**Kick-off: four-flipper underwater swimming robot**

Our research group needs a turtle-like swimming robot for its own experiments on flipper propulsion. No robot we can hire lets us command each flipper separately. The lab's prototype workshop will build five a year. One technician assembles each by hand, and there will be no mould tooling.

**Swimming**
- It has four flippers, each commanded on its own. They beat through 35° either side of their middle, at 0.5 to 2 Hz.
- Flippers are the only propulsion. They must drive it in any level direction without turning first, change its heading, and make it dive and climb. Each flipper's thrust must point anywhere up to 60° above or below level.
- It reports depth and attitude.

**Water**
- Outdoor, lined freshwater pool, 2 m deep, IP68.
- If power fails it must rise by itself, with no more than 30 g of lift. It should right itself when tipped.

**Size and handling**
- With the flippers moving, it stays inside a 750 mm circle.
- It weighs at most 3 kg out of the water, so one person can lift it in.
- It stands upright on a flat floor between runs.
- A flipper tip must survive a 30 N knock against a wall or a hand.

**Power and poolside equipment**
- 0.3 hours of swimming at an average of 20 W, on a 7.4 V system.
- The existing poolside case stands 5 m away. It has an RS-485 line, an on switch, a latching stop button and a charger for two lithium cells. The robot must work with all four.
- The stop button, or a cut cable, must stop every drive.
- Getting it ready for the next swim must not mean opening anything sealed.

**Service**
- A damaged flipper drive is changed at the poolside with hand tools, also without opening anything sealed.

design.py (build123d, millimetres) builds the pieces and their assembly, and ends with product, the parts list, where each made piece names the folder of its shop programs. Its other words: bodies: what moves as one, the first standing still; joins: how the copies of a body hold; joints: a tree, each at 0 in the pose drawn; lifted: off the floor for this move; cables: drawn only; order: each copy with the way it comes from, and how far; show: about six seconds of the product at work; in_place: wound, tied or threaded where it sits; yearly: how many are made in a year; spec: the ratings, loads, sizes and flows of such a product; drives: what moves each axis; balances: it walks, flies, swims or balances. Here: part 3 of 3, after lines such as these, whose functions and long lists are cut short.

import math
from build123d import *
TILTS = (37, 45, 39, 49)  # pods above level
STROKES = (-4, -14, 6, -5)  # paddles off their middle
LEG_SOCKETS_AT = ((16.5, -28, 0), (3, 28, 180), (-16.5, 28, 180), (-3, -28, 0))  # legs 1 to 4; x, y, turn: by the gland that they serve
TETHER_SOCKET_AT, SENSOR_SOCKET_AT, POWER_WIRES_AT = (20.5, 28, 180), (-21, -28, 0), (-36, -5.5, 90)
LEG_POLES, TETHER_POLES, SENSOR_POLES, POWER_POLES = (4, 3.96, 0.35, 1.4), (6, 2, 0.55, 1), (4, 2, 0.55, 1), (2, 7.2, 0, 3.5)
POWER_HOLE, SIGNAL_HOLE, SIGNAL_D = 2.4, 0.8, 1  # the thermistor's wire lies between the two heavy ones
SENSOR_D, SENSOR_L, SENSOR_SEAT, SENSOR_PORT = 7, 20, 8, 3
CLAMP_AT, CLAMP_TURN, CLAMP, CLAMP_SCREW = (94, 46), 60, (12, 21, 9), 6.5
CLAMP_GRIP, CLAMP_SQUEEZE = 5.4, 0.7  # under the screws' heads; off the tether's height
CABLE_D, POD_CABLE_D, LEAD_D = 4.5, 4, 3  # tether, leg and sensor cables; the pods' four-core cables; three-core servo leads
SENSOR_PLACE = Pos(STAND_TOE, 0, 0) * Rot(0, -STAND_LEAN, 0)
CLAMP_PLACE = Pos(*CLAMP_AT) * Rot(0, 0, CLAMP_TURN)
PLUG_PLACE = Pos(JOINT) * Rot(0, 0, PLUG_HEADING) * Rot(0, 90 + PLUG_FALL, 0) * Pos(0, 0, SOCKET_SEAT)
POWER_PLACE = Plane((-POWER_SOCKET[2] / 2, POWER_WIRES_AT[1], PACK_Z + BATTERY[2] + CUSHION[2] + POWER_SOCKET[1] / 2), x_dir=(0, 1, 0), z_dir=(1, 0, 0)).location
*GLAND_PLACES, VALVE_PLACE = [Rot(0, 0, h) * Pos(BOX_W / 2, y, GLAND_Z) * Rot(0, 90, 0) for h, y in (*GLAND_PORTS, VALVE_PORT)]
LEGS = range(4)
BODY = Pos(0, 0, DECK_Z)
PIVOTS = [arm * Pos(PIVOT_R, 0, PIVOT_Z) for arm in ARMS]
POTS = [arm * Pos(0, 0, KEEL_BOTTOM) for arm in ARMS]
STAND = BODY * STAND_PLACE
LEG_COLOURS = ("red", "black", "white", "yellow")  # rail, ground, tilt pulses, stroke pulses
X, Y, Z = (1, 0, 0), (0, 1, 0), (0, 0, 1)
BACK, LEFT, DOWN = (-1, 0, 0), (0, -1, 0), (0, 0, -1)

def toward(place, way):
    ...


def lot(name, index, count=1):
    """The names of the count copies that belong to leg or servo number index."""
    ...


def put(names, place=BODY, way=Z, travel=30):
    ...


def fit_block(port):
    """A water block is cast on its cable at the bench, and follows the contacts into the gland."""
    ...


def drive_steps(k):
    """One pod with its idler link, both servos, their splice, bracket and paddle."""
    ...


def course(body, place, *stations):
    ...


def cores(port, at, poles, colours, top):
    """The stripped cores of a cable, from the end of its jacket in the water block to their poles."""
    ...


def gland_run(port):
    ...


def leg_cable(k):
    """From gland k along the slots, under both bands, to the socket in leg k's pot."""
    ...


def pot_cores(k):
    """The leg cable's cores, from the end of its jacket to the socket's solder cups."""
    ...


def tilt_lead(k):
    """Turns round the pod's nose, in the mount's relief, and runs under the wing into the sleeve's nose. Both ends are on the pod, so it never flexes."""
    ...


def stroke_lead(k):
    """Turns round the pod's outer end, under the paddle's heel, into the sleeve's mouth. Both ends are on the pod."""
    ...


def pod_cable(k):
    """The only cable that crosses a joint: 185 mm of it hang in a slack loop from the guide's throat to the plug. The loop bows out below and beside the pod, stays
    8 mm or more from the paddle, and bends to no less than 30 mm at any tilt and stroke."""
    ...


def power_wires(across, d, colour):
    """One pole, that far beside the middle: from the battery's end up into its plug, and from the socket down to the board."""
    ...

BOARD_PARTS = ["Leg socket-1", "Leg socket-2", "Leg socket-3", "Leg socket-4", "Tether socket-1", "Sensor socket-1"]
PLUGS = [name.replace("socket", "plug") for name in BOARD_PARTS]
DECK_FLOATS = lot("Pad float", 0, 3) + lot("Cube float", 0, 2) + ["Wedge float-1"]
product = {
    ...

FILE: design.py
    # A servo takes about 1.63 A at its rated torque and 5.2 A stalled, which the controller allows for two seconds.
    # Rails. Battery, 7.4 V, 50 A at most: 2 mm2 wires and the XT60 plug (60 A peak), then a 30 A fuse, which bears the 42 A of eight stalled servos for longer than those two seconds.
    #   Logic rail, 3.3 V, 40 mA: MOSFET Q2, on while the poolside switch closes the tether's ON core, and regulator U3.
    #     Under 6.2 V the detector U5 turns Q2 off, and with it both rails, until the battery is back at 6.9 V.
    #   Servo rail, 7.4 V, 13 A rated and 42 A peak: MOSFET Q1, on only while the stop button at the poolside closes the tether's RUN core and the running
    #     controller holds Q3 on. Switched or cut off, the robot draws under 20 uA. The controller drops the rail when a leg takes over 3.3 A for two seconds,
    #     or on a low or hot battery, water at the leak probe or a lost link.
    #   Charging, 8.4 V, 0.5 A: a two-cell charger at the poolside, the tether's CHARGE core, MOSFETs Q4 and Q5, which the controller turns on only while
    #     the battery's thermistor reads 5 to 45 degrees, and a 1 A fuse. A flat battery is first lifted over the cut-off through R44 and D9, with no controller.
    #     The battery's own board balances the cells, so the lid stays on.
    # Leg n: its own 10 A fuse and shunt, the 10 A plug marked Leg n, and a four-core cable of 0.5 mm2 (rail, ground, tilt pulses, stroke pulses) to the 10 A socket
    #   in its pot; from there the pod's four-core cable to the sleeve, and a three-core lead to each servo, which holds its own driver and potentiometer. There are no brakes.
    # Depth sensor: four cores (3.3 V, ground, I2C). The inertial sensor and the leak probe are on the board.
    # Tether, 5 m, of which the first part is drawn: six cores (RS-485 pair, ground, ON, RUN, CHARGE).
    #   It is neutral in fresh water, 16 g a metre, so that it takes none of the robot's lift: cores of 0.1 mm2 in a closed-cell foamed jacket
    # Leg, tether and sensor cables have polyurethane jackets, and are water-blocked, crimped and tested on the bench. Their contacts pass the slots and glands one behind the other,
    #   and click into the plugs' housings once the board and the tray are in.
    "cables": [
        *[leg_cable(k) for k in LEGS],
        *[wire for k in LEGS for wire in cores(k, LEG_SOCKETS_AT[k], LEG_POLES, LEG_COLOURS, 34) + pot_cores(k)],
        *[cable(k) for k in LEGS for cable in (pod_cable, tilt_lead, stroke_lead)],
        {"d": CABLE_D, "finish": "#e6e27a plastic", "through": gland_run(4)
         + course("frame", BODY, ((86.7, 27.7, 7.7), (0.05, 1, -0.9)))
         + course("frame", BODY * CLAMP_PLACE, *[((x, 0, (CABLE_D - CLAMP_SQUEEZE) / 2), X) for x in (-CLAMP[0] / 2, CLAMP[0] / 2)])
         + course("frame", BODY, ((150, 88, 13), (1, 0.6, 0)), ((260, 160, 3), (1, 0.7, 0)), ((370, 235, 16), (1, 0.7, 0.2)))},
        *cores(4, TETHER_SOCKET_AT, TETHER_POLES, ("white", "green", "black", "blue", "yellow", "red"), 34),
        {"d": CABLE_D, "finish": "black rubber", "through": gland_run(5) + course("frame", BODY, ((27, -85.5, 27), (1, 0, 0.7)), ((44, -77, 38), (0.7, 0.6, 0.3)))
         + course("frame", STAND * SENSOR_PLACE, ((0, 0, SENSOR_SEAT + SENSOR_L), DOWN))},
        *cores(5, SENSOR_SOCKET_AT, SENSOR_POLES, ("red", "green", "white", "black"), 41),
        *power_wires(-POWER_POLES[1] / 2, POWER_POLES[-1], "black"), *power_wires(0, SIGNAL_D, "white"), *power_wires(POWER_POLES[1] / 2, POWER_POLES[-1], "red"),
    ],
    "order": [
        put(["Deck-1"]),
        {"group": "box", "steps": [
            put(["Box-1"]), put(lot("Foot insert", 0, 4), way=DOWN), put(lot("Lid insert", 0, 4) + lot("Board insert", 0, 4), travel=40),
            *[put(lot("Cable gland", n) + lot("Gland seal", n), place) for n, place in enumerate(GLAND_PLACES)], put(["Relief valve-1"], VALVE_PLACE)]},
        put(["@box"], travel=60), put(lot("Box washer", 0, 4), way=DOWN), put(lot("Box screw", 0, 4), way=DOWN),
        # Each water block goes into its gland while the other end of its cable, the sensor's stand or a leg's pot, is still loose.
        {"group": "stand", "steps": [put(["Sensor stand-1"]), put(["Stand insert-1"], way=DOWN), put(["Depth sensor-1"], STAND * SENSOR_PLACE)]},
        *fit_block(5), put(["@stand"], travel=10), put(["Stand washer-1"], way=DOWN), put(["Stand screw-1"], way=DOWN),
        *fit_block(4), put(["Tether clamp-1"]), put(lot("Clamp screw", 0, 2)), put(lot("Clamp washer", 0, 2), way=DOWN), put(lot("Clamp nut", 0, 2), way=DOWN),
        put(["Core float-1"], way=DOWN),
        *[step for k in LEGS for step in (
            {"group": f"mount {k + 1}", "steps": [put(lot("Pod mount", k)), put(lot("Link insert", k, 2), PIVOTS[k], Y, 40)]}, put([f"@mount {k + 1}"], way=DOWN))],
        {"group": "keel", "steps": [put(["Keel ring-1"]), put(lot("Window float", 0, 4)), put(["Weight washer-1"]), put(["Weight bolt-1"], travel=40),
                                    put(["Weight washer-2"], way=DOWN), put(["Weight nut-1"], way=DOWN), put(["Trim weight-1"], way=DOWN), put(["Weight nut-2"], way=DOWN)]},
        put(["@keel"], way=DOWN), put(lot("Mount washer", 0, 8)), put(lot("Mount bolt", 0, 8), travel=40),
        *[step for k in LEGS for step in (
            {"group": f"pot {k + 1}", "steps": [put(lot("Splice pot", k)), put(lot("Lead socket", k), POTS[k] * PLUG_PLACE), {"put": lot("Potting", k), "in_place": "poured"}]},
            *fit_block(k), put([f"@pot {k + 1}"], way=DOWN, travel=12))],
        put(lot("Pot washer", 0, 8), way=DOWN), put(lot("Mount nut", 0, 8), way=DOWN),
        {"put": lot("Rim band", 0, 4) + lot("Keel band", 0, 4), "in_place": "wound"},
        *[step for k in LEGS for step in (
            {"group": f"drive {k + 1}", "steps": drive_steps(k)}, {"put": [f"@drive {k + 1}"], "path": [[5 * v for v in toward(PIVOTS[k], Y)], [60 * v for v in toward(PIVOTS[k], X)]]},
            put(lot("Arm screw", k, 4), PIVOTS[k], LEFT, 12), put(lot("Link screw", k, 2), PIVOTS[k], Y, 12),
            put(lot("Lead plug", k) + lot("Lead plug nut", k), POTS[k] * PLUG_PLACE, travel=15))],
        {"group": "board", "steps": [put(["Controller board-1"]), put(BOARD_PARTS)]},
        put(["@board"], travel=40), put(lot("Standoff", 0, 4), travel=40), put(["Battery tray-1"]), put(lot("Tray screw", 0, 4)), put(PLUGS),
        # The battery is plugged in last, with the pair held in both hands, which is then laid on it and strapped down.
        put(["Battery-1"]), put(["Battery cushion-1"]), {"group": "power", "steps": [put(["Power socket-1"]), put(["Power plug-1"], POWER_PLACE, travel=12)]}, put(["@power"]),
        {"put": ["Battery strap-1"], "in_place": "wound"},
        put(["Lid O-ring-1"]), put(["Lid-1"]), put(lot("Lid washer", 0, 4)), put(lot("Lid screw", 0, 4)), put(["Top float-1"]), put(DECK_FLOATS, travel=50),
    ],
    # Each beating paddle pushes the robot away from its tip. All four beat, raised, to dive; with the pods level, legs 3 and 4 drive it ahead
    # while 1 and 2 stay edge-on; all four beat, lowered, to climb. Each row: the pods' tilt, the beat of legs 1 and 2, the beat of legs 3 and 4.
    "show": [{"move": {**{f"tilt {k + 1}": 0 if tilt is None else tilt - TILTS[k] for k in LEGS}, **{f"stroke {k + 1}": beats[k // 2] * (-1) ** k - STROKES[k] for k in LEGS}}, "seconds": 0.45}
             for tilt, *beats in ((None, 35, 35), (None, -35, -35), (62, 35, 35), (62, -35, -35), (30, 0, 35), (0, 0, -35), (0, 0, 35), (0, 0, -35),
                                  (-20, 35, 35), (-20, -35, -35), (-20, 35, 35), (10, -35, -35), (None, 0, 0))],
    "spec": {"grams": 1950, "volts": 7.4, "watts": 20, "run_hours": 0.3, "ip": 68, "depth_m": 2, "use": "wet, outdoor"},
}
